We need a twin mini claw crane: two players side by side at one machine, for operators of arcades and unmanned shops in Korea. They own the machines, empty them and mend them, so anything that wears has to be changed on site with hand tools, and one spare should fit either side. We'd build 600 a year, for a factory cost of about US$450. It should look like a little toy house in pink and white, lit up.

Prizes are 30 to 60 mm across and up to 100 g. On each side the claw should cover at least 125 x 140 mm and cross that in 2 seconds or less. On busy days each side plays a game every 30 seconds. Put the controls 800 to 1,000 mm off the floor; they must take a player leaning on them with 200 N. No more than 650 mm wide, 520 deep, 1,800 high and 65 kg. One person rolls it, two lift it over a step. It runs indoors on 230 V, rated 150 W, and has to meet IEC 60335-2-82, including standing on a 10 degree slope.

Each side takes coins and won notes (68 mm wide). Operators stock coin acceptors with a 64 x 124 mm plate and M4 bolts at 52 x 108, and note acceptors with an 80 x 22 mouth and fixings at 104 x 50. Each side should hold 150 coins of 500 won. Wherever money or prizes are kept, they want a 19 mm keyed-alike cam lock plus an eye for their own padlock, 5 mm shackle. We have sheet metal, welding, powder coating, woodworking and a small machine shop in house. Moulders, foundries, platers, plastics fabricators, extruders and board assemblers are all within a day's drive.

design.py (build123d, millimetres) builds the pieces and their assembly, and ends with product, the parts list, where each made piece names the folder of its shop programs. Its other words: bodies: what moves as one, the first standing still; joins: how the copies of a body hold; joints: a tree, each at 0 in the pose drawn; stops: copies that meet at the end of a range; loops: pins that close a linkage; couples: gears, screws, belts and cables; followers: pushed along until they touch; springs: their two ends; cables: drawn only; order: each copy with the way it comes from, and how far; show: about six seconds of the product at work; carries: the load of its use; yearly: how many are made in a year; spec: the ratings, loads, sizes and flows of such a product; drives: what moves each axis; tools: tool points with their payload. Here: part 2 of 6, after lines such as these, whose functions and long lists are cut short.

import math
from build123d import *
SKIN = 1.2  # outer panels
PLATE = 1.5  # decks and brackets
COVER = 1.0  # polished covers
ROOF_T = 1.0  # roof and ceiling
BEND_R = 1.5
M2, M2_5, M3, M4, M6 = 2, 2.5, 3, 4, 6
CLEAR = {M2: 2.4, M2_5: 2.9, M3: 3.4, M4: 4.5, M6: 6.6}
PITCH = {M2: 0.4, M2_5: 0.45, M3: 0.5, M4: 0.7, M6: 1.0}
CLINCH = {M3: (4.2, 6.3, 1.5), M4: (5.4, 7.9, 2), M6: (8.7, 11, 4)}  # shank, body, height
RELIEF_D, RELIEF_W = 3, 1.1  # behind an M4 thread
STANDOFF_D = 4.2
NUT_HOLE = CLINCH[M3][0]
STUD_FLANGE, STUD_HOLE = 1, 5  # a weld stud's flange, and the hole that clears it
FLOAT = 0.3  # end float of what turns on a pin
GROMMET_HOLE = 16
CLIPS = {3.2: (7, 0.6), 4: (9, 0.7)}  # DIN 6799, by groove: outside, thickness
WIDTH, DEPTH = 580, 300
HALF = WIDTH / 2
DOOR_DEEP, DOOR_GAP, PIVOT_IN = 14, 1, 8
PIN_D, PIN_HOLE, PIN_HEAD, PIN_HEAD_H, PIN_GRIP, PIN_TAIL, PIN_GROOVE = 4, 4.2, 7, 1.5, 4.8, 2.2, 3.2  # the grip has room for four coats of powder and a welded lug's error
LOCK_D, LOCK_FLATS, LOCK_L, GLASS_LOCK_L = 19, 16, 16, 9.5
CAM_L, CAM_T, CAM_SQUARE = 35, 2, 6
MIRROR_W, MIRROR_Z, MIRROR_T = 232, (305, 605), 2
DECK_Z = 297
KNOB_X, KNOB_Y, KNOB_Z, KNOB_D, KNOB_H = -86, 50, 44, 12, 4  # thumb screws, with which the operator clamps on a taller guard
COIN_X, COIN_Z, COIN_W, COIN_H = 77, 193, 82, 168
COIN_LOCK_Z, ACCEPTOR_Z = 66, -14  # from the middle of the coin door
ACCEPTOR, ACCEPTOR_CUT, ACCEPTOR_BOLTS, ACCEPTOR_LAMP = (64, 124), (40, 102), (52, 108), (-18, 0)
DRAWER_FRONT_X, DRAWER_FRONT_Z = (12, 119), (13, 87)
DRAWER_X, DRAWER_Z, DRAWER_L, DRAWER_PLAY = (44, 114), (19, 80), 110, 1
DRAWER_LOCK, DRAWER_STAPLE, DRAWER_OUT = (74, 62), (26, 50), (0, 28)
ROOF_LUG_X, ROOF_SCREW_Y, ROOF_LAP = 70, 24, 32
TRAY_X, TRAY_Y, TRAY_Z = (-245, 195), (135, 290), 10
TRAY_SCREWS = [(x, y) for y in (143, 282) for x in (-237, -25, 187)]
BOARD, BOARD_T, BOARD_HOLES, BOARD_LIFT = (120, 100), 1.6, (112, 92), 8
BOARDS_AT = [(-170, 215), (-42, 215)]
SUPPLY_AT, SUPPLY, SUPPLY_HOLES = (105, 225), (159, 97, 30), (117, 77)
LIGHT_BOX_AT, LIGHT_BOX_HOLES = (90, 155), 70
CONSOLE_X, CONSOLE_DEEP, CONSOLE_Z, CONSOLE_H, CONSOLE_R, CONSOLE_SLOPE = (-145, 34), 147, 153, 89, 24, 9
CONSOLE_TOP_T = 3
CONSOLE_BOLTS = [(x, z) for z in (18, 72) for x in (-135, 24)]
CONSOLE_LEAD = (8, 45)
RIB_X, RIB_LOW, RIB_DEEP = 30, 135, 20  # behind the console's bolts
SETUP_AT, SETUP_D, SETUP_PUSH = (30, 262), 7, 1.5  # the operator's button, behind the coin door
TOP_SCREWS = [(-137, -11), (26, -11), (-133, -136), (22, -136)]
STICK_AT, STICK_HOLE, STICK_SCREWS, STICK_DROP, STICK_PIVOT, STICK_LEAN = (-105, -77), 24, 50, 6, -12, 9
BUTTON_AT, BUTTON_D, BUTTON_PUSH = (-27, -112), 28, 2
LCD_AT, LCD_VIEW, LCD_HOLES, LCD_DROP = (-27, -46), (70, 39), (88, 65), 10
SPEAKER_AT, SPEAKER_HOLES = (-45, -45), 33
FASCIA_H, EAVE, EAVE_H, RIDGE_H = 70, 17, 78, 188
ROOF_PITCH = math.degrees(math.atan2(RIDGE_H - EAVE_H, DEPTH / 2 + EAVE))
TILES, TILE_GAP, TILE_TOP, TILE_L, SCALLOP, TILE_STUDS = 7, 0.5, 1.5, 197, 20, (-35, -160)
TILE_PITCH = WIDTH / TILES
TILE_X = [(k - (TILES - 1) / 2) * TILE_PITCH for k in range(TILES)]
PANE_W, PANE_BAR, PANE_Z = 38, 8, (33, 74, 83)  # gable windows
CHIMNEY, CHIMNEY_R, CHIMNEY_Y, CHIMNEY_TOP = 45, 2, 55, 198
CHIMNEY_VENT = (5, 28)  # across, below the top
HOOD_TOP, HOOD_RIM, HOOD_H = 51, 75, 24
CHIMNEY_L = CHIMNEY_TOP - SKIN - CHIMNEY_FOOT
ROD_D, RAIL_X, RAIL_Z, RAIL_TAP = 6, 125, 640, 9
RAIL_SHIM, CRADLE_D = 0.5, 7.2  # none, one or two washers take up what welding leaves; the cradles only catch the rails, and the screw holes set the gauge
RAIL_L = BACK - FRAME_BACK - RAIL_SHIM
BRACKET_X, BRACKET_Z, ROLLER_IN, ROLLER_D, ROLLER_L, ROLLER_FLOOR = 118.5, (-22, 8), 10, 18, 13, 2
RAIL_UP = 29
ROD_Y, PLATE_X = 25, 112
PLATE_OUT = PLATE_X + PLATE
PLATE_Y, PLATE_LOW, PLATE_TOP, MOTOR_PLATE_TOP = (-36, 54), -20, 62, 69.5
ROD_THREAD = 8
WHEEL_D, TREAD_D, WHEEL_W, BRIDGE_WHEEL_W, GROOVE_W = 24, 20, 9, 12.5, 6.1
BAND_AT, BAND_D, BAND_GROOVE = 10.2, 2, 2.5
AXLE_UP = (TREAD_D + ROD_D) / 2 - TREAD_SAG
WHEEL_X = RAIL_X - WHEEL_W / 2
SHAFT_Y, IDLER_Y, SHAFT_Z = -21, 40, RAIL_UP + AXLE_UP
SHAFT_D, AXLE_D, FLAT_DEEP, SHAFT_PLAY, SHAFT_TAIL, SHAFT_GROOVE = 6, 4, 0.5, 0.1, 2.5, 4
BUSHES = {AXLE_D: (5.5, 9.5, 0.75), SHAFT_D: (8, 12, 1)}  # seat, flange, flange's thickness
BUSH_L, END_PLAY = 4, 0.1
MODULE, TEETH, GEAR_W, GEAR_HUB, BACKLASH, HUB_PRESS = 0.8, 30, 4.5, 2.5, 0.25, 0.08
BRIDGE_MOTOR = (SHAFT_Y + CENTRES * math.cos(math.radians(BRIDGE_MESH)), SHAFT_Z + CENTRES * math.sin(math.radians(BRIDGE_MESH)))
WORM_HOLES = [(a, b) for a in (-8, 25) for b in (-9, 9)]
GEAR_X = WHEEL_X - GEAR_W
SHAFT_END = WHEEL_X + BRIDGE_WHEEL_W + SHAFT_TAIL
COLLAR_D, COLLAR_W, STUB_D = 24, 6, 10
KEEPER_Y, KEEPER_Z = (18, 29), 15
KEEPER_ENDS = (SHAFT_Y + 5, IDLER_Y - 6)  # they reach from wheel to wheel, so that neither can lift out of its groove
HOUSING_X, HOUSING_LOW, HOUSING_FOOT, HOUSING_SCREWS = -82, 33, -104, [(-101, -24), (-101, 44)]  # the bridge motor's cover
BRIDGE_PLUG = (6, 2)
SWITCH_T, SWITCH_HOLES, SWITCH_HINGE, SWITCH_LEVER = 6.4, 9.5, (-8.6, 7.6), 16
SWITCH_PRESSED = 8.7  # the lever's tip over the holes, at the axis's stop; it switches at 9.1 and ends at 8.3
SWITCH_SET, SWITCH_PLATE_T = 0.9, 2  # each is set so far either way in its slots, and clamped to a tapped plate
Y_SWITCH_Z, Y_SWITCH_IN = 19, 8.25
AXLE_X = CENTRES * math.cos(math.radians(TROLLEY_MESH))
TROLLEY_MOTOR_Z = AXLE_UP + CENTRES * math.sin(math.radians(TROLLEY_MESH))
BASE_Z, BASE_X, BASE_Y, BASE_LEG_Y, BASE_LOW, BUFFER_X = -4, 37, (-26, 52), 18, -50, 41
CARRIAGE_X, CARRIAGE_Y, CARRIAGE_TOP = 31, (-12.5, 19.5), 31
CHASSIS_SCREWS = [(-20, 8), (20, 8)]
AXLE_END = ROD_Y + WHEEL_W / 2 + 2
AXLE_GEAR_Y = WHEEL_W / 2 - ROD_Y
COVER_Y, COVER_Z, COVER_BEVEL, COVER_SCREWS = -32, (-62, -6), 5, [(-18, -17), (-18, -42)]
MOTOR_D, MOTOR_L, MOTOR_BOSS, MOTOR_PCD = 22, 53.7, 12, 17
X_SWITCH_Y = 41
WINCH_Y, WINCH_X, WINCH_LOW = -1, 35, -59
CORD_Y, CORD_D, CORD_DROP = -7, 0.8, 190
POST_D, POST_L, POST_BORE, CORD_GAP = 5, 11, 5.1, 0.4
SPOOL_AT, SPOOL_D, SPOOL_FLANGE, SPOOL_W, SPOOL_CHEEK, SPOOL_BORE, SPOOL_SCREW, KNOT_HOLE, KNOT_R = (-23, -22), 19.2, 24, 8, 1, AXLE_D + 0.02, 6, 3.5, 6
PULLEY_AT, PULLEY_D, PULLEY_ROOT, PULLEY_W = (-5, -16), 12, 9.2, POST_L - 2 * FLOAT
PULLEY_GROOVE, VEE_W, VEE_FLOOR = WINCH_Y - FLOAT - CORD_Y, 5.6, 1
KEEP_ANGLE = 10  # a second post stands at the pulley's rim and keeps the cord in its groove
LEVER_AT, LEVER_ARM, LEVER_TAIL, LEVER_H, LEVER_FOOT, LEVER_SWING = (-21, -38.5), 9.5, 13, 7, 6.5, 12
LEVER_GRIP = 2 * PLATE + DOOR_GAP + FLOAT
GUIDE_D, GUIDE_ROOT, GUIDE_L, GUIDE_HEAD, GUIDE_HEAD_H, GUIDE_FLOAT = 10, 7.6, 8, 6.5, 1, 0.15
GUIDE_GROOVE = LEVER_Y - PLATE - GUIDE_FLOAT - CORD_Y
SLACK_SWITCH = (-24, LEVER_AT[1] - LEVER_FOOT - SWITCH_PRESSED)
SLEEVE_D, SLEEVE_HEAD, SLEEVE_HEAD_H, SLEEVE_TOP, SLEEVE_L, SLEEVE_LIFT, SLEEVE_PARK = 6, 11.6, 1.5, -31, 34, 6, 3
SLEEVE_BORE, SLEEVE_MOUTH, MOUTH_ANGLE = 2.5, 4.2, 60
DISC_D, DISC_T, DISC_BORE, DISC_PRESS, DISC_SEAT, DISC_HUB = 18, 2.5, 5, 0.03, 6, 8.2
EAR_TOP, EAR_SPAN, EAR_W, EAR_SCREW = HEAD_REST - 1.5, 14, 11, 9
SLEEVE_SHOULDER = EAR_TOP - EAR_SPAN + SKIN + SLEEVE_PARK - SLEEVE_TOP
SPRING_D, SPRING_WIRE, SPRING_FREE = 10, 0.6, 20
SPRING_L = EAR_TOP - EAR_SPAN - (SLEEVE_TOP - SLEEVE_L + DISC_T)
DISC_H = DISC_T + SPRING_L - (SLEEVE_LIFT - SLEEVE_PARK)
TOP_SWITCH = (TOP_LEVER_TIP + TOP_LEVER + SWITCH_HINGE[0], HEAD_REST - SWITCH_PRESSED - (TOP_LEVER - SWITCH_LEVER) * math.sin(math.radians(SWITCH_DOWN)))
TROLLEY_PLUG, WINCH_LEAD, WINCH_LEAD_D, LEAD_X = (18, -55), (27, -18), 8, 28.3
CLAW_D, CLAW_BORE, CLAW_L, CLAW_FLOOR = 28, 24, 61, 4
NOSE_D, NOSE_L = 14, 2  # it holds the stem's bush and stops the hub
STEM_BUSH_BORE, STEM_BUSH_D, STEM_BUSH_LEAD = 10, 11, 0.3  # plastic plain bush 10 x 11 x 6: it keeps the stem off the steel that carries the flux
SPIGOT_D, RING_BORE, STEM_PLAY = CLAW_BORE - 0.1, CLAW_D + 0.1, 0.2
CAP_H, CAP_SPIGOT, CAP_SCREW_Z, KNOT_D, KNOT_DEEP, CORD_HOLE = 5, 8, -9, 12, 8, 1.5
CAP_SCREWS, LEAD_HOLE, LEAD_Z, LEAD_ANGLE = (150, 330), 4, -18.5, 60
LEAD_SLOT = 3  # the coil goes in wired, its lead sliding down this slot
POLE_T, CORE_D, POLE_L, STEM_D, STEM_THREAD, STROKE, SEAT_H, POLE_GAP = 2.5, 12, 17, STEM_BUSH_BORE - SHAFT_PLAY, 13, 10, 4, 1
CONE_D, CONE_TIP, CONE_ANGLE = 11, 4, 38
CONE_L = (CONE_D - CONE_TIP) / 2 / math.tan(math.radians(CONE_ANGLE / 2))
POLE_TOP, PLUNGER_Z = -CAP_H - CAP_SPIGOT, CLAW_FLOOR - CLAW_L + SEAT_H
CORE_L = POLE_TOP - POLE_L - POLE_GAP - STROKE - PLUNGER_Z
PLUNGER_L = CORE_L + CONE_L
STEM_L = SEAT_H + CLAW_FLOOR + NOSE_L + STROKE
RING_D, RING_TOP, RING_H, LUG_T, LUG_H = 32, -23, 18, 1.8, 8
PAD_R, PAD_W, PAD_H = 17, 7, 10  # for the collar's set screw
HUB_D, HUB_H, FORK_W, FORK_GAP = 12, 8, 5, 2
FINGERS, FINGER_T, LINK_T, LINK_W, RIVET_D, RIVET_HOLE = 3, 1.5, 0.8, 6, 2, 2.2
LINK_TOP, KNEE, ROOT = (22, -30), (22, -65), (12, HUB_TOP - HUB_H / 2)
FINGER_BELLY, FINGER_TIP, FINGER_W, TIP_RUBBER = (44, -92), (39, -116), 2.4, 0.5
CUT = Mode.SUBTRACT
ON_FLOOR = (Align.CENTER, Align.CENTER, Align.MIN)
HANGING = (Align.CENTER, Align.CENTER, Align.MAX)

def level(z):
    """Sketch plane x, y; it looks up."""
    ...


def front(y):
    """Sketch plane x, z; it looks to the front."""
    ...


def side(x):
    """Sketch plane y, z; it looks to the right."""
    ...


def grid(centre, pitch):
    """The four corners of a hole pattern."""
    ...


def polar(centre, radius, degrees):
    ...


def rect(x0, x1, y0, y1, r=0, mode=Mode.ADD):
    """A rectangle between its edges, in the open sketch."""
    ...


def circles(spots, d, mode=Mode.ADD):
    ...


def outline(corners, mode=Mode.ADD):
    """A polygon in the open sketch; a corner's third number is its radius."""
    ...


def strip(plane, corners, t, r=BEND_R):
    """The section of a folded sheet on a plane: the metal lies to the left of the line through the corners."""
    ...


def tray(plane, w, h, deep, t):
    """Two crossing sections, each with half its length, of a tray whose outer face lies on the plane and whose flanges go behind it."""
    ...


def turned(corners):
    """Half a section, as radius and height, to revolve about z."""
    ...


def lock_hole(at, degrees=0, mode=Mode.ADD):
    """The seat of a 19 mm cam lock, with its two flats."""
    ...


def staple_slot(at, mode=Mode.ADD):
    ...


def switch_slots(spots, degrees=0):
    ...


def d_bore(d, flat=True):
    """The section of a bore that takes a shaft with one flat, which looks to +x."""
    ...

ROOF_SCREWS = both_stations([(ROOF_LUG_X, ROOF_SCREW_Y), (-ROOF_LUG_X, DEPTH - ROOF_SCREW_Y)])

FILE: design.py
def make_coin_door():
    with BuildPart() as door:
        for section, half in tray(front(0), COIN_W, COIN_H, DOOR_DEEP, SKIN):
            extrude(section, half, both=True)
        with BuildSketch(front(0)):
            lock_hole((0, COIN_LOCK_Z), 90)
            with Locations((0, ACCEPTOR_Z)):
                RectangleRounded(*ACCEPTOR_CUT, 1)
            circles(grid((0, ACCEPTOR_Z), ACCEPTOR_BOLTS), CLEAR[M4])
        extrude(amount=-SKIN, mode=CUT)
        with BuildSketch(side(0)):
            circles([(PIVOT_IN, PIVOT_IN - COIN_H / 2)], PIN_HOLE)
        extrude(amount=COIN_W, both=True, mode=CUT)
    return door.part


def make_drawer_front():
    with BuildPart() as plate:
        with BuildSketch(front(0)):
            rect(*DRAWER_FRONT_X, *DRAWER_FRONT_Z, 4)
            lock_hole(DRAWER_LOCK, mode=CUT)
            staple_slot(DRAWER_STAPLE, CUT)
        extrude(amount=PLATE)
    return plate.part


def make_drawer_box():
    (left, right), (low, high), zone = DRAWER_X, DRAWER_Z, BEND_R + SKIN
    with BuildPart() as box:
        extrude(strip(front(DRAWER_L - zone), [(left, high), (left, low), (right, low), (right, high)], SKIN), DRAWER_L - zone)
        extrude(strip(side(left + zone), [(0, low), (DRAWER_L, low), (DRAWER_L, high)], SKIN), right - left - 2 * zone)
    return box.part


SLEEVE_X = (DRAWER_X[0] - DRAWER_PLAY - SKIN, DRAWER_X[1] + DRAWER_PLAY + SKIN)


def make_drawer_sleeve():
    low, high = DRAWER_Z[0] - SKIN, DRAWER_Z[1] + DRAWER_PLAY
    with BuildPart() as sleeve:
        extrude(strip(front(DRAWER_L), [(SLEEVE_X[0], high), (SLEEVE_X[0], low), (SLEEVE_X[1], low), (SLEEVE_X[1], high)], SKIN), DRAWER_L - SKIN)
    return sleeve.part


def make_drawer_lid():
    keep = LOCK_L - PLATE - FLOAT
    with BuildPart() as lid:
        with BuildSketch():
            rect(*SLEEVE_X, SKIN, DRAWER_L)
            rect(DRAWER_LOCK[0] - 10, DRAWER_LOCK[0] + CAM_L, keep, keep + 4.5, 0, CUT)  # the cam rises into this slot
            rect(COIN_X - 14, COIN_X + 14, 40, 100, 4, CUT)  # coins fall through here
        extrude(amount=SKIN)
    return lid.part


def make_electrics_tray():
    with BuildPart() as plate:
        with BuildSketch():
            rect(*TRAY_X, *TRAY_Y, 4)
            circles(TRAY_SCREWS + grid(SUPPLY_AT, SUPPLY_HOLES), CLEAR[M3], CUT)
            circles([spot for at in BOARDS_AT for spot in grid(at, BOARD_HOLES)], STANDOFF_D, CUT)
            circles([(LIGHT_BOX_AT[0] + s * LIGHT_BOX_HOLES / 2, LIGHT_BOX_AT[1]) for s in (-1, 1)], NUT_HOLE, CUT)
        extrude(amount=PLATE)
    return plate.part


def make_controller_board():
    with BuildPart() as board:
        with BuildSketch():
            Rectangle(*BOARD)
            circles(grid((0, 0), BOARD_HOLES), 3.2, CUT)
        extrude(amount=BOARD_T)
    return board.part


# ---------------------------------------------------------------- console

DESK = Plane((0, 0, CONSOLE_H)).rotated((CONSOLE_SLOPE, 0, 0))


def desk_outline(inset, rear):
    """The console's plan on its sloping top."""
    left, right = CONSOLE_X[0] + inset, CONSOLE_X[1] - inset
    nose, radius = (inset - CONSOLE_DEEP) / math.cos(math.radians(CONSOLE_SLOPE)), CONSOLE_R + SKIN + 0.5 - inset
    outline([(left, -rear), (left, nose, radius), (right, nose, radius), (right, -rear)])


def make_console_wall():
    left, right = CONSOLE_X
    with BuildPart() as wall:
        extrude(strip(level(0), [(left, 0), (left, -CONSOLE_DEEP), (right, -CONSOLE_DEEP), (right, 0)], SKIN, CONSOLE_R), CONSOLE_H)
        split(bisect_by=DESK.offset(-0.3), keep=Keep.BOTTOM)
    return wall.part


def make_console_base():
    left, right, nose = CONSOLE_X[0] + SKIN, CONSOLE_X[1] - SKIN, SKIN - CONSOLE_DEEP
    with BuildPart() as base:
        extrude(strip(side(left), [(-10, 0), (0, 0), (0, CONSOLE_H - 5)], SKIN), right - left)
        with BuildSketch():
            outline([(left, -10), (left, nose, CONSOLE_R), (right, nose, CONSOLE_R), (right, -10)])
            with Locations(SPEAKER_AT), GridLocations(6, 0, 4, 1):  # sound slots
                SlotOverall(24, 3, rotation=90, mode=CUT)
        extrude(amount=SKIN)
        with BuildSketch(front(0)):
            circles(CONSOLE_BOLTS, CLEAR[M4])
            circles([CONSOLE_LEAD], GROMMET_HOLE + 8)
        extrude(amount=SKIN, mode=CUT)
    return base.part


def make_console_rib():
    y, z = SETUP_AT
    with BuildPart() as rib:  # it stiffens the front between console and coin door
        with BuildSketch(side(RIB_X)):
            outline([(SKIN, RIB_LOW), (RIB_DEEP, RIB_LOW, 5), (RIB_DEEP, z - 30), (y + 10, z - 10, 5), (y + 10, DECK_Z), (SKIN, DECK_Z)])
            circles([SETUP_AT], SETUP_D + 0.3, CUT)
        extrude(amount=PLATE)
    return rib.part


def make_console_rim():
    with BuildPart() as rim:
        with BuildSketch():
            desk_outline(SKIN, 2)
            with Locations(LCD_AT):
                RectangleRounded(96, 74, 2, mode=CUT)
            rect(CONSOLE_X[0] + 7, CONSOLE_X[1] - 7, 20 - CONSOLE_DEEP, -18, 4, CUT)
            circles([BUTTON_AT], 44, CUT)
            circles(TOP_SCREWS, NUT_HOLE, CUT)
        extrude(amount=PLATE)
    return rim.part


def make_console_panel():
    with BuildPart() as panel:
        with BuildSketch():
            desk_outline(SKIN + 0.4, 2)
            with Locations(LCD_AT):
                RectangleRounded(*LCD_VIEW, 1, mode=CUT)
            circles([STICK_AT], STICK_HOLE, CUT)
            circles([BUTTON_AT], BUTTON_D + 0.3, CUT)
            circles(grid(LCD_AT, LCD_HOLES) + grid(STICK_AT, STICK_SCREWS), STANDOFF_D, CUT)
            circles(TOP_SCREWS, CLEAR[M3], CUT)
        extrude(amount=PLATE)
    return panel.part


def make_console_top():
    with BuildPart() as top:
        with BuildSketch():
            desk_outline(0, 0.3)
            circles([STICK_AT], STICK_HOLE, CUT)
            circles([BUTTON_AT], BUTTON_D + 0.3, CUT)
            circles(TOP_SCREWS, CLEAR[M3], CUT)
        extrude(amount=CONSOLE_TOP_T)
    return top.part


# ---------------------------------------------------------------- roof

SLOPE = Plane((0, DEPTH / 2, RIDGE_H)).rotated((ROOF_PITCH, 0, 0))
ROOF_INSIDE = HALF - ROOF_T
ROOF_OUTLINE = [(DEPTH + EAVE, FASCIA_H), (DEPTH + EAVE, EAVE_H), (DEPTH / 2, RIDGE_H), (-EAVE, EAVE_H), (-EAVE, FASCIA_H)]


def make_roof_slope():
    with BuildPart() as slope:
        extrude(strip(side(0), ROOF_OUTLINE, ROOF_T), ROOF_INSIDE, both=True)
        with BuildSketch(SLOPE):
            circles([(x, y) for x in TILE_X for y in TILE_STUDS], STUD_HOLE)
        extrude(amount=-ROOF_T, mode=CUT)
    return slope.part


def make_fascia():
    with BuildPart() as fascia:
        extrude(strip(side(0), [(ROOF_T - EAVE, FASCIA_H), (0, FASCIA_H), (0, 0), (ROOF_LAP, 0)], ROOF_T), ROOF_INSIDE, both=True)
        with BuildSketch():
            circles(ROOF_SCREWS[::2], CLINCH[M4][0])
        extrude(amount=ROOF_T, mode=CUT)
    return fascia.part


def make_gable():
    low, high, arch = PANE_Z
    with BuildPart() as gable:
        with BuildSketch(side(0)) as blank:
            outline([(DEPTH, 0), (DEPTH, FASCIA_H), ROOF_OUTLINE[0], *[(*c, BEND_R + ROOF_T) for c in ROOF_OUTLINE[1:4]], ROOF_OUTLINE[4], (0, FASCIA_H), (0, 0)])
            for s in (-1, 1):
                near, far = DEPTH / 2 + s * PANE_BAR / 2, DEPTH / 2 + s * (PANE_BAR / 2 + PANE_W)
                rect(near, far, low, high, 1, CUT)
                with BuildLine():
                    Polyline((near, arch + PANE_W), (near, arch), (far, arch))
                    RadiusArc((far, arch), (near, arch + PANE_W), -s * (PANE_W + 2))
                make_face(mode=CUT)
        extrude(amount=ROOF_T)
    return gable.part


def make_gable_diffuser():
    with BuildPart() as pane:
        with BuildSketch(side(0)):
            rect(DEPTH / 2 - PANE_W - 14, DEPTH / 2 + PANE_W + 14, PANE_Z[0] - 10, PANE_Z[2] + PANE_W + 10, 3)
        extrude(amount=MIRROR_T)
    return pane.part


def make_tile():
    half = (TILE_PITCH - TILE_GAP) / 2
    with BuildPart() as tile:
        with BuildSketch():
            with BuildLine():
                Polyline((half, SCALLOP - TILE_L), (half, -TILE_TOP), (-half, -TILE_TOP), (-half, SCALLOP - TILE_L))
                ThreePointArc((-half, SCALLOP - TILE_L), (0, -TILE_L), (half, SCALLOP - TILE_L))
            make_face()
        extrude(amount=SKIN)
    return tile.part


def make_chimney():
    with BuildPart() as chimney:
        with BuildSketch(level(CHIMNEY_L)):
            RectangleRounded(CHIMNEY, CHIMNEY, CHIMNEY_R)
            RectangleRounded(CHIMNEY - 2 * SKIN, CHIMNEY - 2 * SKIN, CHIMNEY_R - SKIN, mode=CUT)
        extrude(amount=-CHIMNEY_L - CHIMNEY)
        split(bisect_by=Plane.XY.rotated((ROOF_PITCH, 0, 0)), keep=Keep.TOP)
        with BuildSketch(front(CHIMNEY / 2)):
            circles([(0, CHIMNEY_L - CHIMNEY_VENT[1])], CHIMNEY_VENT[0])
        extrude(amount=SKIN, mode=CUT)
    return chimney.part


def make_chimney_hood():
    lean = math.atan2(HOOD_H, (HOOD_RIM - HOOD_TOP) / 2)
    setback, length = (BEND_R + SKIN) * math.tan(lean / 2), HOOD_H / math.sin(lean)
    flat, knee = HOOD_TOP / 2 - setback, setback + 0.3
    reach = [HOOD_TOP / 2 + s * math.cos(lean) - SKIN * math.sin(lean) - 0.1 for s in (knee, length)]
    with BuildPart() as hood:
        for quarter in range(4):
            turn = Plane.XY.rotated((0, 0, 90 * quarter))
            edge = turn.location * Pos(0, -HOOD_TOP / 2) * Rot(X=math.degrees(lean))
            tip = (-HOOD_TOP / 2 - knee * math.cos(lean), -knee * math.sin(lean))
            extrude(strip(Plane(turn.location * side(0).location), [(0, 0), (-HOOD_TOP / 2, 0), tip], SKIN), flat, both=True)
            with BuildSketch(Plane(edge)):
                outline([(-reach[0], -knee), (-reach[1], -length), (reach[1], -length), (reach[0], -knee)])
            extrude(amount=-SKIN)
    return hood.part


# ---------------------------------------------------------------- rails and bridge


def make_rail():
    half, r, drill = RAIL_L / 2, ROD_D / 2, (M3 - PITCH[M3]) / 2
    end = [(0, half - RAIL_TAP - 2.75), (drill, half - RAIL_TAP - 2), (drill, half - RAIL_TAP), (M3 / 2, half - RAIL_TAP), (M3 / 2, half), (r - 0.3, half), (r, half - 0.3)]
    with BuildPart() as rail:
        revolve(turned(end + [(x, -z) for x, z in end[::-1]]), Axis.Z)
    return rail.part


def make_left_rail_bracket():
    """A cradle for the rail's end, and a leg for the stop roller; it stands on the wall at y = 0."""
    (low, high), relief = BRACKET_Z, BEND_R + PLATE + 1.5
    with BuildPart() as bracket:
        extrude(strip(level(low), [(-RAIL_X - 6.5, 0), (-BRACKET_X, 0), (-BRACKET_X, ROLLER_IN + 6)], PLATE), high - low)
        with BuildSketch(front(0)):
            circles([(-RAIL_X, 0)], CRADLE_D)
            rect(-RAIL_X - 7, -BRACKET_X, 0, high)
            rect(-BRACKET_X - relief, -BRACKET_X, -ROD_D, 0)
        extrude(amount=-relief, mode=CUT)
        with BuildSketch(side(-BRACKET_X)):
            circles([(ROLLER_IN, 0)], NUT_HOLE)
        extrude(amount=-PLATE, mode=CUT)
    return bracket.part


def make_right_rail_bracket():
    with BuildPart() as bracket:
        add(make_left_rail_bracket())
        mirror(about=Plane.YZ, mode=Mode.REPLACE)
    return bracket.part


def make_stop_roller():
    r = ROLLER_D / 2
    with BuildPart() as roller:
        revolve(turned([(CLEAR[M3] / 2, 0), (4.8, 0), (5, ROLLER_L - 2.2), (r - 2.1, ROLLER_L - 2.2), (r - 1.8, 0), (r, 0), (r - 0.15, ROLLER_L, 1.5),
                        (3.2, ROLLER_L), (3.05, ROLLER_FLOOR), (CLEAR[M3] / 2, ROLLER_FLOOR)]), Axis.Z)
    return roller.part


def plate_holes():
    """The holes that both end plates have."""
    circles([(-ROD_Y, 0), (ROD_Y, 0)], 4.2)
    circles([(SHAFT_Y, SHAFT_Z)], BUSHES[SHAFT_D][0])
    circles([(IDLER_Y, SHAFT_Z)] + [(y, KEEPER_Z) for y in KEEPER_Y], CLEAR[M3])


Y_SWITCHES = (PLATE_Y[0] + Y_SWITCH_IN, PLATE_Y[1] - Y_SWITCH_IN)
PLUG_HOLES = 20


def make_motor_plate():
    with BuildPart() as plate:
        extrude(strip(front(PLATE_Y[1]), [(HOUSING_X - 13, MOTOR_PLATE_TOP), (-PLATE_OUT, MOTOR_PLATE_TOP), (-PLATE_OUT, PLATE_LOW)], PLATE), PLATE_Y[1] - PLATE_Y[0])
        fillet(plate.edges().filter_by(Axis.X).group_by(Axis.Z)[0], 3)
        with BuildSketch(side(-PLATE_OUT)):
            plate_holes()
            circles([BRIDGE_MOTOR], 11)
            circles([(BRIDGE_MOTOR[0] + a, BRIDGE_MOTOR[1] + b) for a, b in WORM_HOLES], CLEAR[M3])
            switch_slots([(y, Y_SWITCH_Z + s * SWITCH_HOLES / 2) for y in Y_SWITCHES for s in (-1, 1)])
            circles([(BRIDGE_PLUG[0] + s * PLUG_HOLES / 2, BRIDGE_PLUG[1]) for s in (-1, 1)], CLEAR[M2])
        extrude(amount=PLATE, mode=CUT)
        with BuildSketch(level(MOTOR_PLATE_TOP)):
            circles(HOUSING_SCREWS, NUT_HOLE)
        extrude(amount=-PLATE, mode=CUT)
    return plate.part


def make_end_plate():
    with BuildPart() as plate:
        extrude(strip(front(PLATE_Y[1]), [(PLATE_OUT + 9, PLATE_TOP), (PLATE_X, PLATE_TOP), (PLATE_X, PLATE_LOW)], PLATE), PLATE_Y[1] - PLATE_Y[0])
        fillet(plate.edges().filter_by(Axis.X).group_by(Axis.Z)[0], 3)
        with BuildSketch(side(PLATE_X)):
            plate_holes()
        extrude(amount=PLATE, mode=CUT)
    return plate.part


def make_motor_cover():
    nose, top, zone = PLATE_Y[0], MOTOR_PLATE_TOP + COVER, BEND_R + COVER
    with BuildPart() as cover:
        extrude(strip(level(HOUSING_LOW), [(HOUSING_X - 2 * zone, nose - COVER), (HOUSING_X, nose - COVER), (HOUSING_X, PLATE_Y[1])], COVER), top - zone - HOUSING_LOW)
        extrude(strip(front(PLATE_Y[1]), [(HOUSING_X, HOUSING_LOW), (HOUSING_X, top), (-PLATE_X + 2, top)], COVER), PLATE_Y[1] - nose - BEND_R)
        with BuildSketch(front(nose)):
            edge, clear = HOUSING_X - zone, ROLLER_L - BRACKET_X + 0.5
            outline([(edge, top), (-PLATE_OUT, top), (-PLATE_OUT, RAIL_UP + 6), (clear, RAIL_UP + 6, 2), (clear, RAIL_UP - 6, 2), (-PLATE_OUT, RAIL_UP - 6),
                     (-PLATE_OUT, PLATE_LOW), (HOUSING_FOOT, PLATE_LOW), (edge, 18)])
        extrude(amount=COVER)
        with BuildSketch(side(HOUSING_X)):
            with Locations((SHAFT_Y, HOUSING_LOW)):
                SlotCenterToCenter(2 * (SHAFT_Z - HOUSING_LOW), SHAFT_D + 3, rotation=90)
        extrude(amount=-COVER, mode=CUT)
        with BuildSketch(level(top)):
            circles(HOUSING_SCREWS, CLEAR[M3])
        extrude(amount=-COVER, mode=CUT)
    return cover.part


def make_right_rail_keeper():
    shelf, (near, far) = RAIL_UP - ROD_D / 2 - 1, KEEPER_ENDS
    with BuildPart() as keeper:  # it reaches under the rail
        extrude(strip(front(far), [(RAIL_X + 4, shelf), (PLATE_OUT, shelf), (PLATE_OUT, KEEPER_Z - 5)], PLATE), far - near)
        with BuildSketch(side(PLATE_OUT)):
            circles([(y, KEEPER_Z) for y in KEEPER_Y], NUT_HOLE)
        extrude(amount=PLATE, mode=CUT)
    return keeper.part


def make_left_rail_keeper():
    with BuildPart() as keeper:
        add(make_right_rail_keeper())
        mirror(about=Plane.YZ, mode=Mode.REPLACE)
    return keeper.part


def make_switch_plate():
    with BuildPart() as plate:  # a strip with two tapped holes
        with BuildSketch():
            RectangleRounded(SWITCH_HOLES + 3 * M2, 2.6 * M2, M2 / 2)
            circles([(-SWITCH_HOLES / 2, 0), (SWITCH_HOLES / 2, 0)], M2, CUT)
        extrude(amount=SWITCH_PLATE_T)
    return plate.part


def make_trolley_rod():
    r, tip, relief = ROD_D / 2, PLATE_X + ROD_THREAD, RELIEF_D / 2
    end = [(0, tip), (M4 / 2 - 0.5, tip), (M4 / 2, tip - 0.5), (M4 / 2, PLATE_X + RELIEF_W), (relief, PLATE_X + RELIEF_W), (relief, PLATE_X), (r, PLATE_X)]
    with BuildPart() as rod:
        revolve(turned(end + [(x, -z) for x, z in end[::-1]]), Axis.Z)
    return rod.part


def clip_groove(d, groove, start, way):
    """The section of an E-clip's groove that begins at start and runs one way along z."""
    end = start + way * (CLIPS[groove][1] + 0.1)
    return turned([(groove / 2, start), (d, start), (d, end), (groove / 2, end)])


def shaft(d, end, flats, groove, grooves):
    """A shaft along z with a flat at each end, from the two places named, and grooves for E-clips."""
    with BuildPart() as bar:
        Cylinder((d - SHAFT_PLAY) / 2, 2 * end)
        chamfer(bar.edges().filter_by(GeomType.CIRCLE), 0.3)
        for start in grooves:
            revolve(clip_groove(d, groove, *start), Axis.Z, mode=CUT)
        with BuildSketch(front(0)):
            rect(d / 2 - FLAT_DEEP - SHAFT_PLAY / 2, d, -end, flats[0])
            rect(d / 2 - FLAT_DEEP - SHAFT_PLAY / 2, d, flats[1], end)
        extrude(amount=d, both=True, mode=CUT)
    return bar.part


SHAFT_GROOVES = [(-WHEEL_X - BRIDGE_WHEEL_W, -1), (BUSHES[SHAFT_D][2] + END_PLAY - PLATE_X, 1), (WHEEL_X + BRIDGE_WHEEL_W, 1)]
SHAFT_FLATS = (FLOAT - GEAR_X, WHEEL_X - FLOAT)
AXLE_GROOVES = [(-ROD_Y - WHEEL_W / 2, -1), (ROD_Y + WHEEL_W / 2, 1)]
AXLE_FLATS = (AXLE_GEAR_Y + GEAR_W + GEAR_HUB, -AXLE_GEAR_Y - FLOAT)


def make_drive_shaft():
    return shaft(SHAFT_D, SHAFT_END, SHAFT_FLATS, SHAFT_GROOVE, SHAFT_GROOVES)


def make_trolley_axle():
    return shaft(AXLE_D, AXLE_END, AXLE_FLATS, PIN_GROOVE, AXLE_GROOVES)


def make_shaft_collar():
    with BuildPart() as collar:
        Cylinder(COLLAR_D / 2, COLLAR_W, align=ON_FLOOR)
        chamfer(collar.edges().filter_by(GeomType.CIRCLE), 0.5)
        Hole(SHAFT_D / 2)
        with BuildSketch(side(0)):
            circles([(0, COLLAR_W / 2)], M3)
        extrude(amount=COLLAR_D, mode=CUT)
    return collar.part


STUB_SHOULDER, STUB_TAP = WHEEL_X - PLATE_OUT - END_PLAY, 6
STUB_GROOVE = STUB_SHOULDER + BRIDGE_WHEEL_W + END_PLAY + FLOAT
STUB_L = STUB_GROOVE + SHAFT_TAIL - END_PLAY


def make_idler_stub():
    r, drill = SHAFT_D / 2, (M3 - PITCH[M3]) / 2
    with BuildPart() as stub:
        revolve(turned([(0, STUB_TAP + 2.75), (drill, STUB_TAP + 2), (drill, STUB_TAP), (M3 / 2, STUB_TAP), (M3 / 2, 0), (STUB_D / 2, 0), (STUB_D / 2, STUB_SHOULDER),
                        (r, STUB_SHOULDER), (r, STUB_L - 0.3), (r - 0.3, STUB_L), (0, STUB_L)]), Axis.Z)
        revolve(clip_groove(SHAFT_D, SHAFT_GROOVE, STUB_GROOVE, 1), Axis.Z, mode=CUT)
    return stub.part


def wheel(bore, width, flat=True):
    """A grooved wheel, cored out from its inner face at z = 0; a wide one has a groove for the band as well."""
    rim, tread, middle, lip = WHEEL_D / 2, TREAD_D / 2, WHEEL_W / 2, GROOVE_W / 2
    hub, wall = bore / 2 + 1.8, tread - 2.8
    with BuildPart() as body:
        with BuildSketch(Plane.XZ):
            rect(0, rim, 0, width)
            with BuildLine():
                ThreePointArc((rim, middle - lip), (tread, middle), (rim, middle + lip))
                Line((rim, middle + lip), (rim, middle - lip))
            make_face(mode=CUT)
            if width > WHEEL_W:
                root = tread - BAND_D / 2
                outline([(rim, BAND_AT - BAND_GROOVE / 2), (rim, BAND_AT + BAND_GROOVE / 2), (root, BAND_AT + 1.05, 0.9), (root, BAND_AT - 1.05, 0.9)], CUT)
                outline([(0, WHEEL_W - 0.5), (bore / 2 + 0.15, WHEEL_W - 0.5), (bore / 2 + 0.25, width), (0, width)], CUT)
            outline([(hub, 0), (wall + 0.2, 0), (wall, width - 2.2), (hub + 0.2, width - 2.2)], CUT)
        revolve(axis=Axis.Z)
        extrude(d_bore(bore, flat), width, mode=CUT)
    return body.part


def make_bridge_wheel():
    return wheel(SHAFT_D, BRIDGE_WHEEL_W)


def make_bridge_idler():
    return wheel(SHAFT_D, BRIDGE_WHEEL_W, flat=False)


def make_trolley_wheel():
    return wheel(AXLE_D, WHEEL_W)


def gear_outline():
    """Involute teeth of 20 degrees; one tooth points along +x."""
    pitch, pressure = MODULE * TEETH / 2, math.radians(20)
    base, tip, root = pitch * math.cos(pressure), pitch + MODULE, pitch - 1.25 * MODULE

    def half_tooth(radius):
        roll = math.acos(min(base / radius, 1))
        return math.degrees((math.pi * MODULE - BACKLASH) / (4 * pitch) + math.tan(pressure) - pressure - math.tan(roll) + roll)

    radii, edges = (root, pitch, tip), []
    for k in range(TEETH):
        angle = 360 * k / TEETH
        rise, fall = ([polar((0, 0), r, angle + s * half_tooth(r)) for r in radii] for s in (-1, 1))
        edges += [Edge.make_three_point_arc(*rise), Edge.make_line(rise[2], fall[2]), Edge.make_three_point_arc(*fall[::-1]),
                  Edge.make_line(fall[0], polar((0, 0), root, angle + 360 / TEETH - half_tooth(root)))]
    return Face(Wire(edges))


def gear(bore, hub):
    """A spur gear from z = 0 up, cored out on its upper side, where the hub stands."""
    boss, rim = bore / 2 + 2, MODULE * TEETH / 2 - 3.2
    with BuildPart() as body:
        extrude(gear_outline(), GEAR_W, dir=(0, 0, 1))
        revolve(turned([(boss, 2.2), (rim - 0.1, 2.2), (rim, GEAR_W), (boss - 0.1, GEAR_W)]), Axis.Z, mode=CUT)
        if hub:
            revolve(turned([(bore / 2 + 0.1, GEAR_W), (boss - 0.1, GEAR_W), (boss - 0.2, GEAR_W + hub), (bore / 2 + 0.15, GEAR_W + hub)]), Axis.Z)
        extrude(d_bore(bore - HUB_PRESS), GEAR_W, mode=CUT)
    return body.part


def make_bridge_gear():
    return gear(SHAFT_D, 0)


def make_trolley_gear():
    return gear(AXLE_D, GEAR_HUB)


# ---------------------------------------------------------------- trolley and winch

BASE_UNDER = BASE_Z - PLATE
X_SWITCH_X = BUFFER_X - SWITCH_PRESSED
GUIDE_AT = (LEVER_AT[0] + LEVER_ARM, LEVER_AT[1])
POSTS = [PULLEY_AT, polar(PULLEY_AT, (PULLEY_D + POST_D) / 2 + CORD_GAP, KEEP_ANGLE)]
TOP_SWITCH_SCREWS = [(TOP_SWITCH[0] + s * SWITCH_HOLES / 2, TOP_SWITCH[1]) for s in (-1, 1)]


def motor_screws(centre, degrees=0):
    return [polar(centre, MOTOR_PCD / 2, degrees + turn) for turn in (0, 180)]


def make_trolley_base():
    zone = BEND_R + PLATE
    with BuildPart() as base:
        extrude(strip(front(BASE_LEG_Y), [(BASE_X, BASE_LOW), (BASE_X, BASE_Z), (-BASE_X, BASE_Z), (-BASE_X, BASE_LOW)], PLATE), BASE_LEG_Y - BASE_Y[0])
        with BuildSketch(level(BASE_UNDER)):
            rect(zone - BASE_X, BASE_X - zone, BASE_LEG_Y, BASE_Y[1])
            rect(-BUFFER_X, BUFFER_X, BASE_LEG_Y + 2, BASE_Y[1], 2)
        extrude(amount=PLATE)
        with BuildSketch(level(BASE_UNDER)):
            circles(CHASSIS_SCREWS, CLEAR[M3])
            switch_slots([(s * X_SWITCH_X, X_SWITCH_Y + k * SWITCH_HOLES / 2) for s in (-1, 1) for k in (-1, 1)])
            circles([(0, X_SWITCH_Y)], 12)  # cable way
        extrude(amount=PLATE, mode=CUT)
        with BuildSketch(side(0)):
            circles(COVER_SCREWS, NUT_HOLE)
        extrude(amount=BASE_X, both=True, mode=CUT)
    return base.part


def make_carriage():
    near, far = CARRIAGE_Y
    with BuildPart() as carriage:
        extrude(strip(side(0), [(near, CARRIAGE_TOP), (near, BASE_Z), (far, BASE_Z), (far, CARRIAGE_TOP)], PLATE), CARRIAGE_X, both=True)
        fillet(carriage.edges().filter_by(Axis.Y).group_by(Axis.Z)[-1], 2)
        with BuildSketch(front(far)):
            circles([(-AXLE_X, AXLE_UP), (AXLE_X, AXLE_UP)], BUSHES[AXLE_D][0])
        extrude(amount=far - near, mode=CUT)
        with BuildSketch(front(near)):
            circles([(0, TROLLEY_MOTOR_Z)], MOTOR_BOSS + 0.2)
            circles(motor_screws((0, TROLLEY_MOTOR_Z)), CLEAR[M2_5])
        extrude(amount=-PLATE, mode=CUT)
        with BuildSketch(front(far)):
            with Locations((0, CARRIAGE_TOP)):
                SlotCenterToCenter(2 * (CARRIAGE_TOP - TROLLEY_MOTOR_Z), MOTOR_D + 1, rotation=90)
        extrude(amount=PLATE, mode=CUT)
        with BuildSketch(level(BASE_Z)):
            circles(CHASSIS_SCREWS, CLEAR[M3])
        extrude(amount=PLATE, mode=CUT)
    return carriage.part


def make_trolley_cover():
    x = BASE_X + COVER
    corners = [(-x, BASE_LEG_Y), (-x, COVER_Y + COVER_BEVEL), (COVER_BEVEL - x, COVER_Y), (x - COVER_BEVEL, COVER_Y), (x, COVER_Y + COVER_BEVEL), (x, BASE_LEG_Y)]
    with BuildPart() as cover:
        extrude(strip(level(COVER_Z[0]), corners, COVER), COVER_Z[1] - COVER_Z[0])
        with BuildSketch(side(0)):
            circles(COVER_SCREWS, CLEAR[M3])
        extrude(amount=x, both=True, mode=CUT)
    return cover.part


def make_winch_plate():
    with BuildPart() as plate:
        extrude(strip(side(0), [(CHASSIS_SCREWS[0][1] + 6, BASE_UNDER), (WINCH_Y, BASE_UNDER), (WINCH_Y, WINCH_LOW)], PLATE), WINCH_X - 1.5, both=True)
        with BuildSketch(front(WINCH_Y)):
            circles([SPOOL_AT], MOTOR_BOSS + 0.2)
            circles(motor_screws(SPOOL_AT, 135), CLEAR[M2_5])
            circles([LEVER_AT], PIN_HOLE)
            circles(POSTS, CLEAR[M3])
            ends = (GUIDE_AT, polar(LEVER_AT, LEVER_ARM, -LEVER_SWING))
            with Locations(Location(((ends[0][0] + ends[1][0]) / 2, (ends[0][1] + ends[1][1]) / 2), 90 - LEVER_SWING / 2)):
                SlotOverall(math.dist(*ends) + 5.6, 6.2)  # the guide's screw head stops at both ends
            switch_slots([(SLACK_SWITCH[0] + s * SWITCH_HOLES / 2, SLACK_SWITCH[1]) for s in (-1, 1)], 90)
            circles(TOP_SWITCH_SCREWS, CLEAR[M2])
            circles([(EAR_SCREW, EAR_TOP - EAR_SPAN / 2)], NUT_HOLE)
            circles([(TROLLEY_PLUG[0] + s * PLUG_HOLES / 2, TROLLEY_PLUG[1]) for s in (-1, 1)], CLEAR[M2])
            circles([WINCH_LEAD], WINCH_LEAD_D)
        extrude(amount=-PLATE, mode=CUT)
        with BuildSketch(level(BASE_UNDER)):
            circles(CHASSIS_SCREWS, NUT_HOLE)
        extrude(amount=-PLATE, mode=CUT)
    return plate.part


def make_spool():
    core, rim, bore = SPOOL_D / 2, SPOOL_FLANGE / 2, SPOOL_BORE / 2
    with BuildPart() as spool:
        revolve(turned([(bore, 0), (rim, 0), (rim, SPOOL_CHEEK), (core, SPOOL_CHEEK), (core, SPOOL_W - SPOOL_CHEEK), (rim, SPOOL_W - SPOOL_CHEEK), (rim, SPOOL_W), (bore, SPOOL_W)]), Axis.Z)
        with Locations((-KNOT_R, 0)):
            Hole(KNOT_HOLE / 2)  # the cord is knotted in this hole
        with BuildSketch(side(-KNOT_R)):
            circles([(0, SPOOL_W / 2)], CORD_HOLE)
        extrude(amount=-rim, mode=CUT)
        with BuildSketch(side(0)):
            circles([(0, SPOOL_W / 2)], M3)  # its set screw bears on the shaft's flat
        extrude(amount=rim, mode=CUT)
    return spool.part


def vee(d, root, middle):
    """A groove for the cord, as radius and height; its wide flanks lead a slack cord back."""
    return [(d / 2, middle - VEE_W / 2), (root / 2, middle - VEE_FLOOR / 2), (root / 2, middle + VEE_FLOOR / 2), (d / 2, middle + VEE_W / 2)]


def make_cord_pulley():
    rim, bore = PULLEY_D / 2, POST_BORE / 2
    with BuildPart() as pulley:
        revolve(turned([(bore, 0), (rim, 0), *vee(PULLEY_D, PULLEY_ROOT, PULLEY_GROOVE), (rim, PULLEY_W), (bore, PULLEY_W)]), Axis.Z)
    return pulley.part


def make_winch_post():
    with BuildPart() as post:  # screwed fast at both ends
        Cylinder(POST_D / 2, POST_L, align=ON_FLOOR)
        Hole(M3 / 2)
    return post.part


def make_cord_guard():
    left, right, top, inner = SPOOL_AT[0] - SPOOL_FLANGE / 2 + 0.5, POSTS[1][0] + 5, SPOOL_AT[1] + SPOOL_FLANGE / 2 + 0.5, GUIDE_AT[0] + GUIDE_D / 2
    under_pulley, low = PULLEY_AT[1] - PULLEY_D / 2 - 1, GUIDE_AT[1] - GUIDE_D / 2 - 3
    with BuildPart() as guard:
        with BuildSketch(front(0)):
            outline([(left, top, 4), (right, top, 3), (right, under_pulley, 3), (inner, under_pulley, 2), (inner, low, 3), (inner - GUIDE_D, low, 3), (left, SPOOL_AT[1] - SPOOL_D / 2, 4)])
            circles(POSTS, CLEAR[M3], CUT)
        extrude(amount=COVER)
    return guard.part


def pin(grip):
    """A headed pin with a groove for an E-clip; its shank points to -z."""
    r, tip = (PIN_D - SHAFT_PLAY) / 2, -grip - PIN_TAIL
    with BuildPart() as body:
        revolve(turned([(0, PIN_HEAD_H), (PIN_HEAD / 2, PIN_HEAD_H), (PIN_HEAD / 2, 0), (r, 0), (r, tip + 0.3), (r - 0.3, tip), (0, tip)]), Axis.Z)
        revolve(clip_groove(PIN_D, PIN_GROOVE, -grip, -1), Axis.Z, mode=CUT)
    return body.part


def make_pivot_pin():
    return pin(PIN_GRIP)


def make_lever_pin():
    return pin(LEVER_GRIP)

def make_slack_lever():
    half = LEVER_H / 2
    with BuildPart() as lever:
        with BuildSketch(front(0)):
            outline([(-LEVER_TAIL, -half), (LEVER_ARM + half, -half, 3), (LEVER_ARM + half, half, 3), (-5, half), (-LEVER_TAIL, 1.5)])
            Circle(PIN_HOLE / 2, mode=CUT)
            circles([(LEVER_ARM, 0)], CLEAR[M3], CUT)
        extrude(amount=PLATE)
        extrude(strip(side(-LEVER_TAIL), [(-8.5, -LEVER_FOOT), (0, -LEVER_FOOT), (0, 0)], PLATE), 5)
    return lever.part


GUIDE_SEAT = GUIDE_L - GUIDE_HEAD_H - 2 * GUIDE_FLOAT


def make_cord_guide():
    rim, bore, recess = GUIDE_D / 2, POST_BORE / 2, GUIDE_HEAD / 2 + 0.25
    with BuildPart() as roller:  # it turns on its post
        revolve(turned([(bore, 0), (rim, 0), *vee(GUIDE_D, GUIDE_ROOT, GUIDE_GROOVE), (rim, GUIDE_L), (recess, GUIDE_L), (recess, GUIDE_SEAT), (bore, GUIDE_SEAT)]), Axis.Z)
    return roller.part


def make_guide_post():
    neck = GUIDE_L - GUIDE_HEAD_H
    with BuildPart() as post:
        revolve(turned([(M3 / 2, 0), (POST_D / 2, 0), (POST_D / 2, neck), (GUIDE_HEAD / 2, neck), (GUIDE_HEAD / 2, GUIDE_L), (M3 / 2, GUIDE_L)]), Axis.Z)
    return post.part


def make_sleeve_bracket():
    reach, zone = CORD_Y - EAR_W / 2, BEND_R + SKIN
    with BuildPart() as bracket:
        extrude(strip(side(0), [(reach, -EAR_SPAN), (WINCH_Y, -EAR_SPAN), (WINCH_Y, 0), (reach, 0)], SKIN), EAR_W / 2, both=True)
        with BuildSketch(front(WINCH_Y)):
            rect(0, TOP_SWITCH[0] + 10, zone - EAR_SPAN, -zone)  # the top switch sits on this arm
            circles([(EAR_SCREW, -EAR_SPAN / 2)], CLEAR[M3], CUT)
            circles([(x, z - EAR_TOP) for x, z in TOP_SWITCH_SCREWS], CLEAR[M2], CUT)
        extrude(amount=SKIN)
        with Locations((0, CORD_Y)):
            Cylinder((SLEEVE_D + 0.1) / 2, SKIN, align=HANGING, mode=CUT)
            Cylinder((DISC_BORE + 0.1) / 2, EAR_SPAN, align=HANGING, mode=CUT)
    return bracket.part


def make_stop_sleeve():
    r, stem, bore, mouth = SLEEVE_D / 2, (DISC_BORE + DISC_PRESS) / 2, SLEEVE_BORE / 2, SLEEVE_MOUTH / 2
    flare = (mouth - bore) / math.tan(math.radians(MOUTH_ANGLE / 2))
    with BuildPart() as sleeve:  # both mouths are flared for the cord
        revolve(turned([(bore, -flare), (mouth, 0), (SLEEVE_HEAD / 2, 0), (SLEEVE_HEAD / 2, -SLEEVE_HEAD_H), (r, -SLEEVE_HEAD_H), (r, SLEEVE_SHOULDER),
                        (stem, SLEEVE_SHOULDER), (stem, 0.2 - SLEEVE_L), (stem - 0.2, -SLEEVE_L), (mouth, -SLEEVE_L), (bore, flare - SLEEVE_L)]), Axis.Z)
    return sleeve.part


def make_stop_disc():
    with BuildPart() as disc:
        Cylinder(DISC_D / 2, DISC_T, align=ON_FLOOR)
        Cylinder(DISC_HUB / 2, DISC_H, align=ON_FLOOR)  # it guides the spring, and meets the bracket before that is solid
        Hole(DISC_BORE / 2)
        with Locations((0, 0, DISC_SEAT)):
            Cylinder(DISC_BORE / 2 + 0.25, DISC_H, align=ON_FLOOR, mode=CUT)
    return disc.part


def make_sleeve_spring():
    with BuildPart() as spring:
        Cylinder(SPRING_D / 2, SPRING_L, align=ON_FLOOR)
        Hole(SPRING_D / 2 - SPRING_WIRE)
    return spring.part


# ---------------------------------------------------------------- claw

FINGER_ANGLES = [360 * k / FINGERS for k in range(FINGERS)]
RING_SCREW = (180, RING_TOP - PAD_H / 2)


def radial(degrees, z, r=0):
    """Sketch plane that looks outward from the claw's axis."""
    return Plane((*polar((0, 0), r, degrees), z), z_dir=(*polar((0, 0), 1, degrees), 0))


def make_claw_housing():
    """The lead leaves it along +x."""
    r, bore, floor, seat = CLAW_D / 2, CLAW_BORE / 2, CLAW_FLOOR - CLAW_L, STEM_BUSH_D / 2
    with BuildPart() as housing:
        revolve(turned([(bore + 0.3, -CAP_H), (r, -CAP_H), (r, 1 - CLAW_L), (r - 1, -CLAW_L), (NOSE_D / 2, -CLAW_L), (NOSE_D / 2, -CLAW_L - NOSE_L),
                        (seat + STEM_BUSH_LEAD, -CLAW_L - NOSE_L), (seat, STEM_BUSH_LEAD - CLAW_L - NOSE_L), (seat, floor), (bore, floor), (bore, -CAP_H - 0.3)]), Axis.Z)
        with BuildSketch(*[radial(angle - LEAD_ANGLE, CAP_SCREW_Z) for angle in CAP_SCREWS]):
            Circle(CLEAR[M3] / 2)
        extrude(amount=CLAW_D, mode=CUT)
        with BuildSketch(side(0)):
            circles([(0, LEAD_Z)], LEAD_HOLE)
            rect(-LEAD_SLOT / 2, LEAD_SLOT / 2, LEAD_Z, 0)
        extrude(amount=CLAW_D, mode=CUT)
    return housing.part


def make_claw_cap():
    r, spigot = CLAW_D / 2, SPIGOT_D / 2
    with BuildPart() as cap:
        revolve(turned([(CORD_HOLE / 2, -CORD_HOLE / 2), (CORD_HOLE, 0), (r - 1, 0), (r, -1), (r, -CAP_H), (spigot, -CAP_H), (spigot, POLE_TOP + 0.5), (spigot - 0.5, POLE_TOP),
                        (KNOT_D / 2, POLE_TOP), (KNOT_D / 2, POLE_TOP + KNOT_DEEP), (CORD_HOLE / 2, POLE_TOP + KNOT_DEEP)]), Axis.Z)
        with BuildSketch(*[radial(angle, CAP_SCREW_Z) for angle in CAP_SCREWS]):
            Circle(M3 / 2)
        extrude(amount=CLAW_D, mode=CUT)
    return cap.part


def make_pole_piece():
    r, core = SPIGOT_D / 2, CORE_D / 2
    with BuildPart() as pole:
        revolve(turned([(0, 0), (r, 0), (r, -POLE_T), (core, -POLE_T), (core, -POLE_L), (CONE_D / 2, -POLE_L), (CONE_TIP / 2, CONE_L - POLE_L), (0, CONE_L - POLE_L)]), Axis.Z)
    return pole.part


def make_plunger():
    core, stem, tip = CORE_D / 2, STEM_D / 2, -STEM_L - STEM_THREAD
    with BuildPart() as plunger:
        revolve(turned([(0, PLUNGER_L), (CONE_TIP / 2, PLUNGER_L), (CONE_D / 2, CORE_L), (core, CORE_L), (core, 0), (stem, 0), (stem, -STEM_L), (RELIEF_D / 2, -STEM_L), (RELIEF_D / 2, -STEM_L - RELIEF_W),
                        (M4 / 2, -STEM_L - RELIEF_W), (M4 / 2, tip + 0.5), (M4 / 2 - 0.5, tip), (0, tip)]), Axis.Z)
    return plunger.part


def make_link_collar(bore=RING_BORE, holes=True):
    r, z = LINK_TOP
    with BuildPart() as collar:
        with Locations((0, 0, RING_TOP)):
            Cylinder(RING_D / 2, RING_H, align=HANGING)
        with BuildSketch(level(RING_TOP).rotated((0, 0, RING_SCREW[0]))):
            rect(0, PAD_R, -PAD_W / 2, PAD_W / 2)
        extrude(amount=-PAD_H)
        for angle in FINGER_ANGLES:
            with BuildSketch(Plane.XZ.rotated((0, 0, angle))):
                outline([(CLAW_D / 2, z + LUG_H / 2), (r + 3.5, z + LUG_H / 2, 3), (r + 3.5, z - LUG_H / 2, 3), (CLAW_D / 2, z - LUG_H / 2)])
                if holes:
                    circles([LINK_TOP], RIVET_HOLE, CUT)
            extrude(amount=LUG_T / 2, both=True)
        with Locations((0, 0, RING_TOP)):
            Cylinder(bore / 2, RING_H, align=HANGING, mode=CUT)
        if holes:
            with BuildSketch(radial(*RING_SCREW)):
                Circle(M3 / 2)
            extrude(amount=RING_D, mode=CUT)
    return collar.part


def make_finger_hub(holes=True):
    r = ROOT[0]
    with BuildPart() as hub:
        Cylinder(HUB_D / 2, HUB_H)
        for angle in FINGER_ANGLES:
            plane = Plane.XZ.rotated((0, 0, angle))
            with BuildSketch(plane):
                outline([(0, HUB_H / 2), (r + 3.5, HUB_H / 2), (r + 3.5, -HUB_H / 2), (0, -HUB_H / 2)])
                if holes:
                    circles([(r, 0)], RIVET_HOLE, CUT)
            extrude(amount=FORK_W / 2, both=True)
            with BuildSketch(plane):
                rect(r - 4, r + 4, -HUB_H, HUB_H)
            extrude(amount=FORK_GAP / 2, both=True, mode=CUT)
        if holes:
            Hole(M4 / 2)
    return hub.part


def make_finger():
    """It lies as radius and height, its root pivot at the origin."""
    knee, belly, tip = [Vector(r - ROOT[0], z - ROOT[1]) for r, z in (KNEE, FINGER_BELLY, FINGER_TIP)]
    with BuildPart() as finger:
        with BuildSketch():
            SlotCenterPoint(knee / 2, knee, LINK_W)
            SlotArc(Edge.make_three_point_arc(knee, belly, tip), FINGER_W)
            circles([(0, 0), knee], RIVET_HOLE, CUT)
        extrude(amount=FINGER_T / 2, both=True)
    return finger.part


def make_link():
    length = math.dist(LINK_TOP, KNEE)
    with BuildPart() as link:
        with BuildSketch():
            SlotCenterToCenter(length, LINK_W, rotation=90)
            circles([(0, -length / 2), (0, length / 2)], RIVET_HOLE, CUT)
        extrude(amount=LINK_T / 2, both=True)
    return link.part


# ---------------------------------------------------------------- bought parts

PAN_HEADS = {M2: (4, 1.6), M2_5: (5, 2.1), M3: (5.6, 2.4), M4: (8, 3.1)}  # ISO 7045
BUTTON_HEADS = {M3: (5.7, 1.65, 2), M4: (7.6, 2.2, 2.5), M6: (10.5, 3.3, 4)}  # ISO 7380
NUTS = {M2: (4, 1.6), M3: (5.5, 2.4), M4: (7, 3.2)}  # ISO 4032


def hexagon(across_flats):
    RegularPolygon(across_flats / 2, 6, major_radius=False)


def make_pan_screw(d, length):
    head, high = PAN_HEADS[d]
    with BuildPart() as screw:
        revolve(turned([(0, high), (0.3 * head, high), (head / 2, 0.45 * high), (head / 2, 0), (d / 2, 0), (d / 2, -length), (0, -length)]), Axis.Z)
        with BuildSketch(level(high)):
            Rectangle(0.55 * head, 0.12 * head)
            Rectangle(0.12 * head, 0.55 * head)
        extrude(amount=-high / 2, mode=CUT)
    return screw.part


def make_button_screw(d, length):
    head, high, key = BUTTON_HEADS[d]
    with BuildPart() as screw:
        revolve(turned([(0, high), (0.24 * head, high), (0.42 * head, 0.55 * high), (head / 2, 0.15 * high), (head / 2, 0), (d / 2, 0), (d / 2, -length), (0, -length)]), Axis.Z)
        with BuildSketch(level(high)):
            hexagon(key)
        extrude(amount=-0.6 * high, mode=CUT)
    return screw.part


SUNK_HEAD = 2.24  # ISO 10642, in diameters


def make_sunk_screw(d, length):
    head = SUNK_HEAD * d / 2
    with BuildPart() as screw:
        revolve(turned([(0, 0), (head, 0), (d / 2, d / 2 - head), (d / 2, -length), (0, -length)]), Axis.Z)
        with BuildSketch():
            hexagon(2)
        extrude(amount=-1.1, mode=CUT)
    return screw.part


def make_thumb_screw(length):
    with BuildPart() as screw:
        Cylinder(KNOB_D / 2, KNOB_H, align=ON_FLOOR)
        fillet(screw.edges().sort_by(Axis.Z)[-1], 1)
        Cylinder(M3 / 2, length, align=HANGING)
    return screw.part


def make_set_screw(length):
    with BuildPart() as screw:
        Cylinder(M3 / 2, length, align=HANGING)
        with BuildSketch():
            hexagon(1.5)
        extrude(amount=-1.5, mode=CUT)
    return screw.part


def make_nut(d, across_flats=None, high=None, flange=0):
    across_flats, high = (across_flats, high) if high else NUTS[d]
    with BuildPart() as nut:
        with BuildSketch():
            hexagon(across_flats)
        extrude(amount=high)
        if flange:
            Cylinder(flange / 2, 1, align=ON_FLOOR)
        Hole(d / 2)
    return nut.part


def make_lock_nut():
    with BuildPart() as nut:  # ISO 10511, M4
        add(make_nut(M4))
        Cylinder(3.3, 5, align=ON_FLOOR)
        Hole(M4 / 2)
    return nut.part


def make_ring(bore, outside, high):
    with BuildPart() as ring:
        Cylinder(outside / 2, high, align=ON_FLOOR)
        if bore:
            Hole(bore / 2)
    return ring.part


def make_clinch_nut(d):
    shank, body, high = CLINCH[d]
    with BuildPart() as nut:
        revolve(turned([(d / 2, -0.9), (shank / 2, -0.9), (shank / 2, 0), (body / 2, 0), (body / 2, high), (d / 2, high)]), Axis.Z)
    return nut.part


def make_weld_stud(d, length):
    with BuildPart() as stud:
        revolve(turned([(0, 0), (d / 2 + 0.75, 0), (d / 2 + 0.75, STUD_FLANGE), (d / 2, STUD_FLANGE), (d / 2, length), (0, length)]), Axis.Z)
    return stud.part
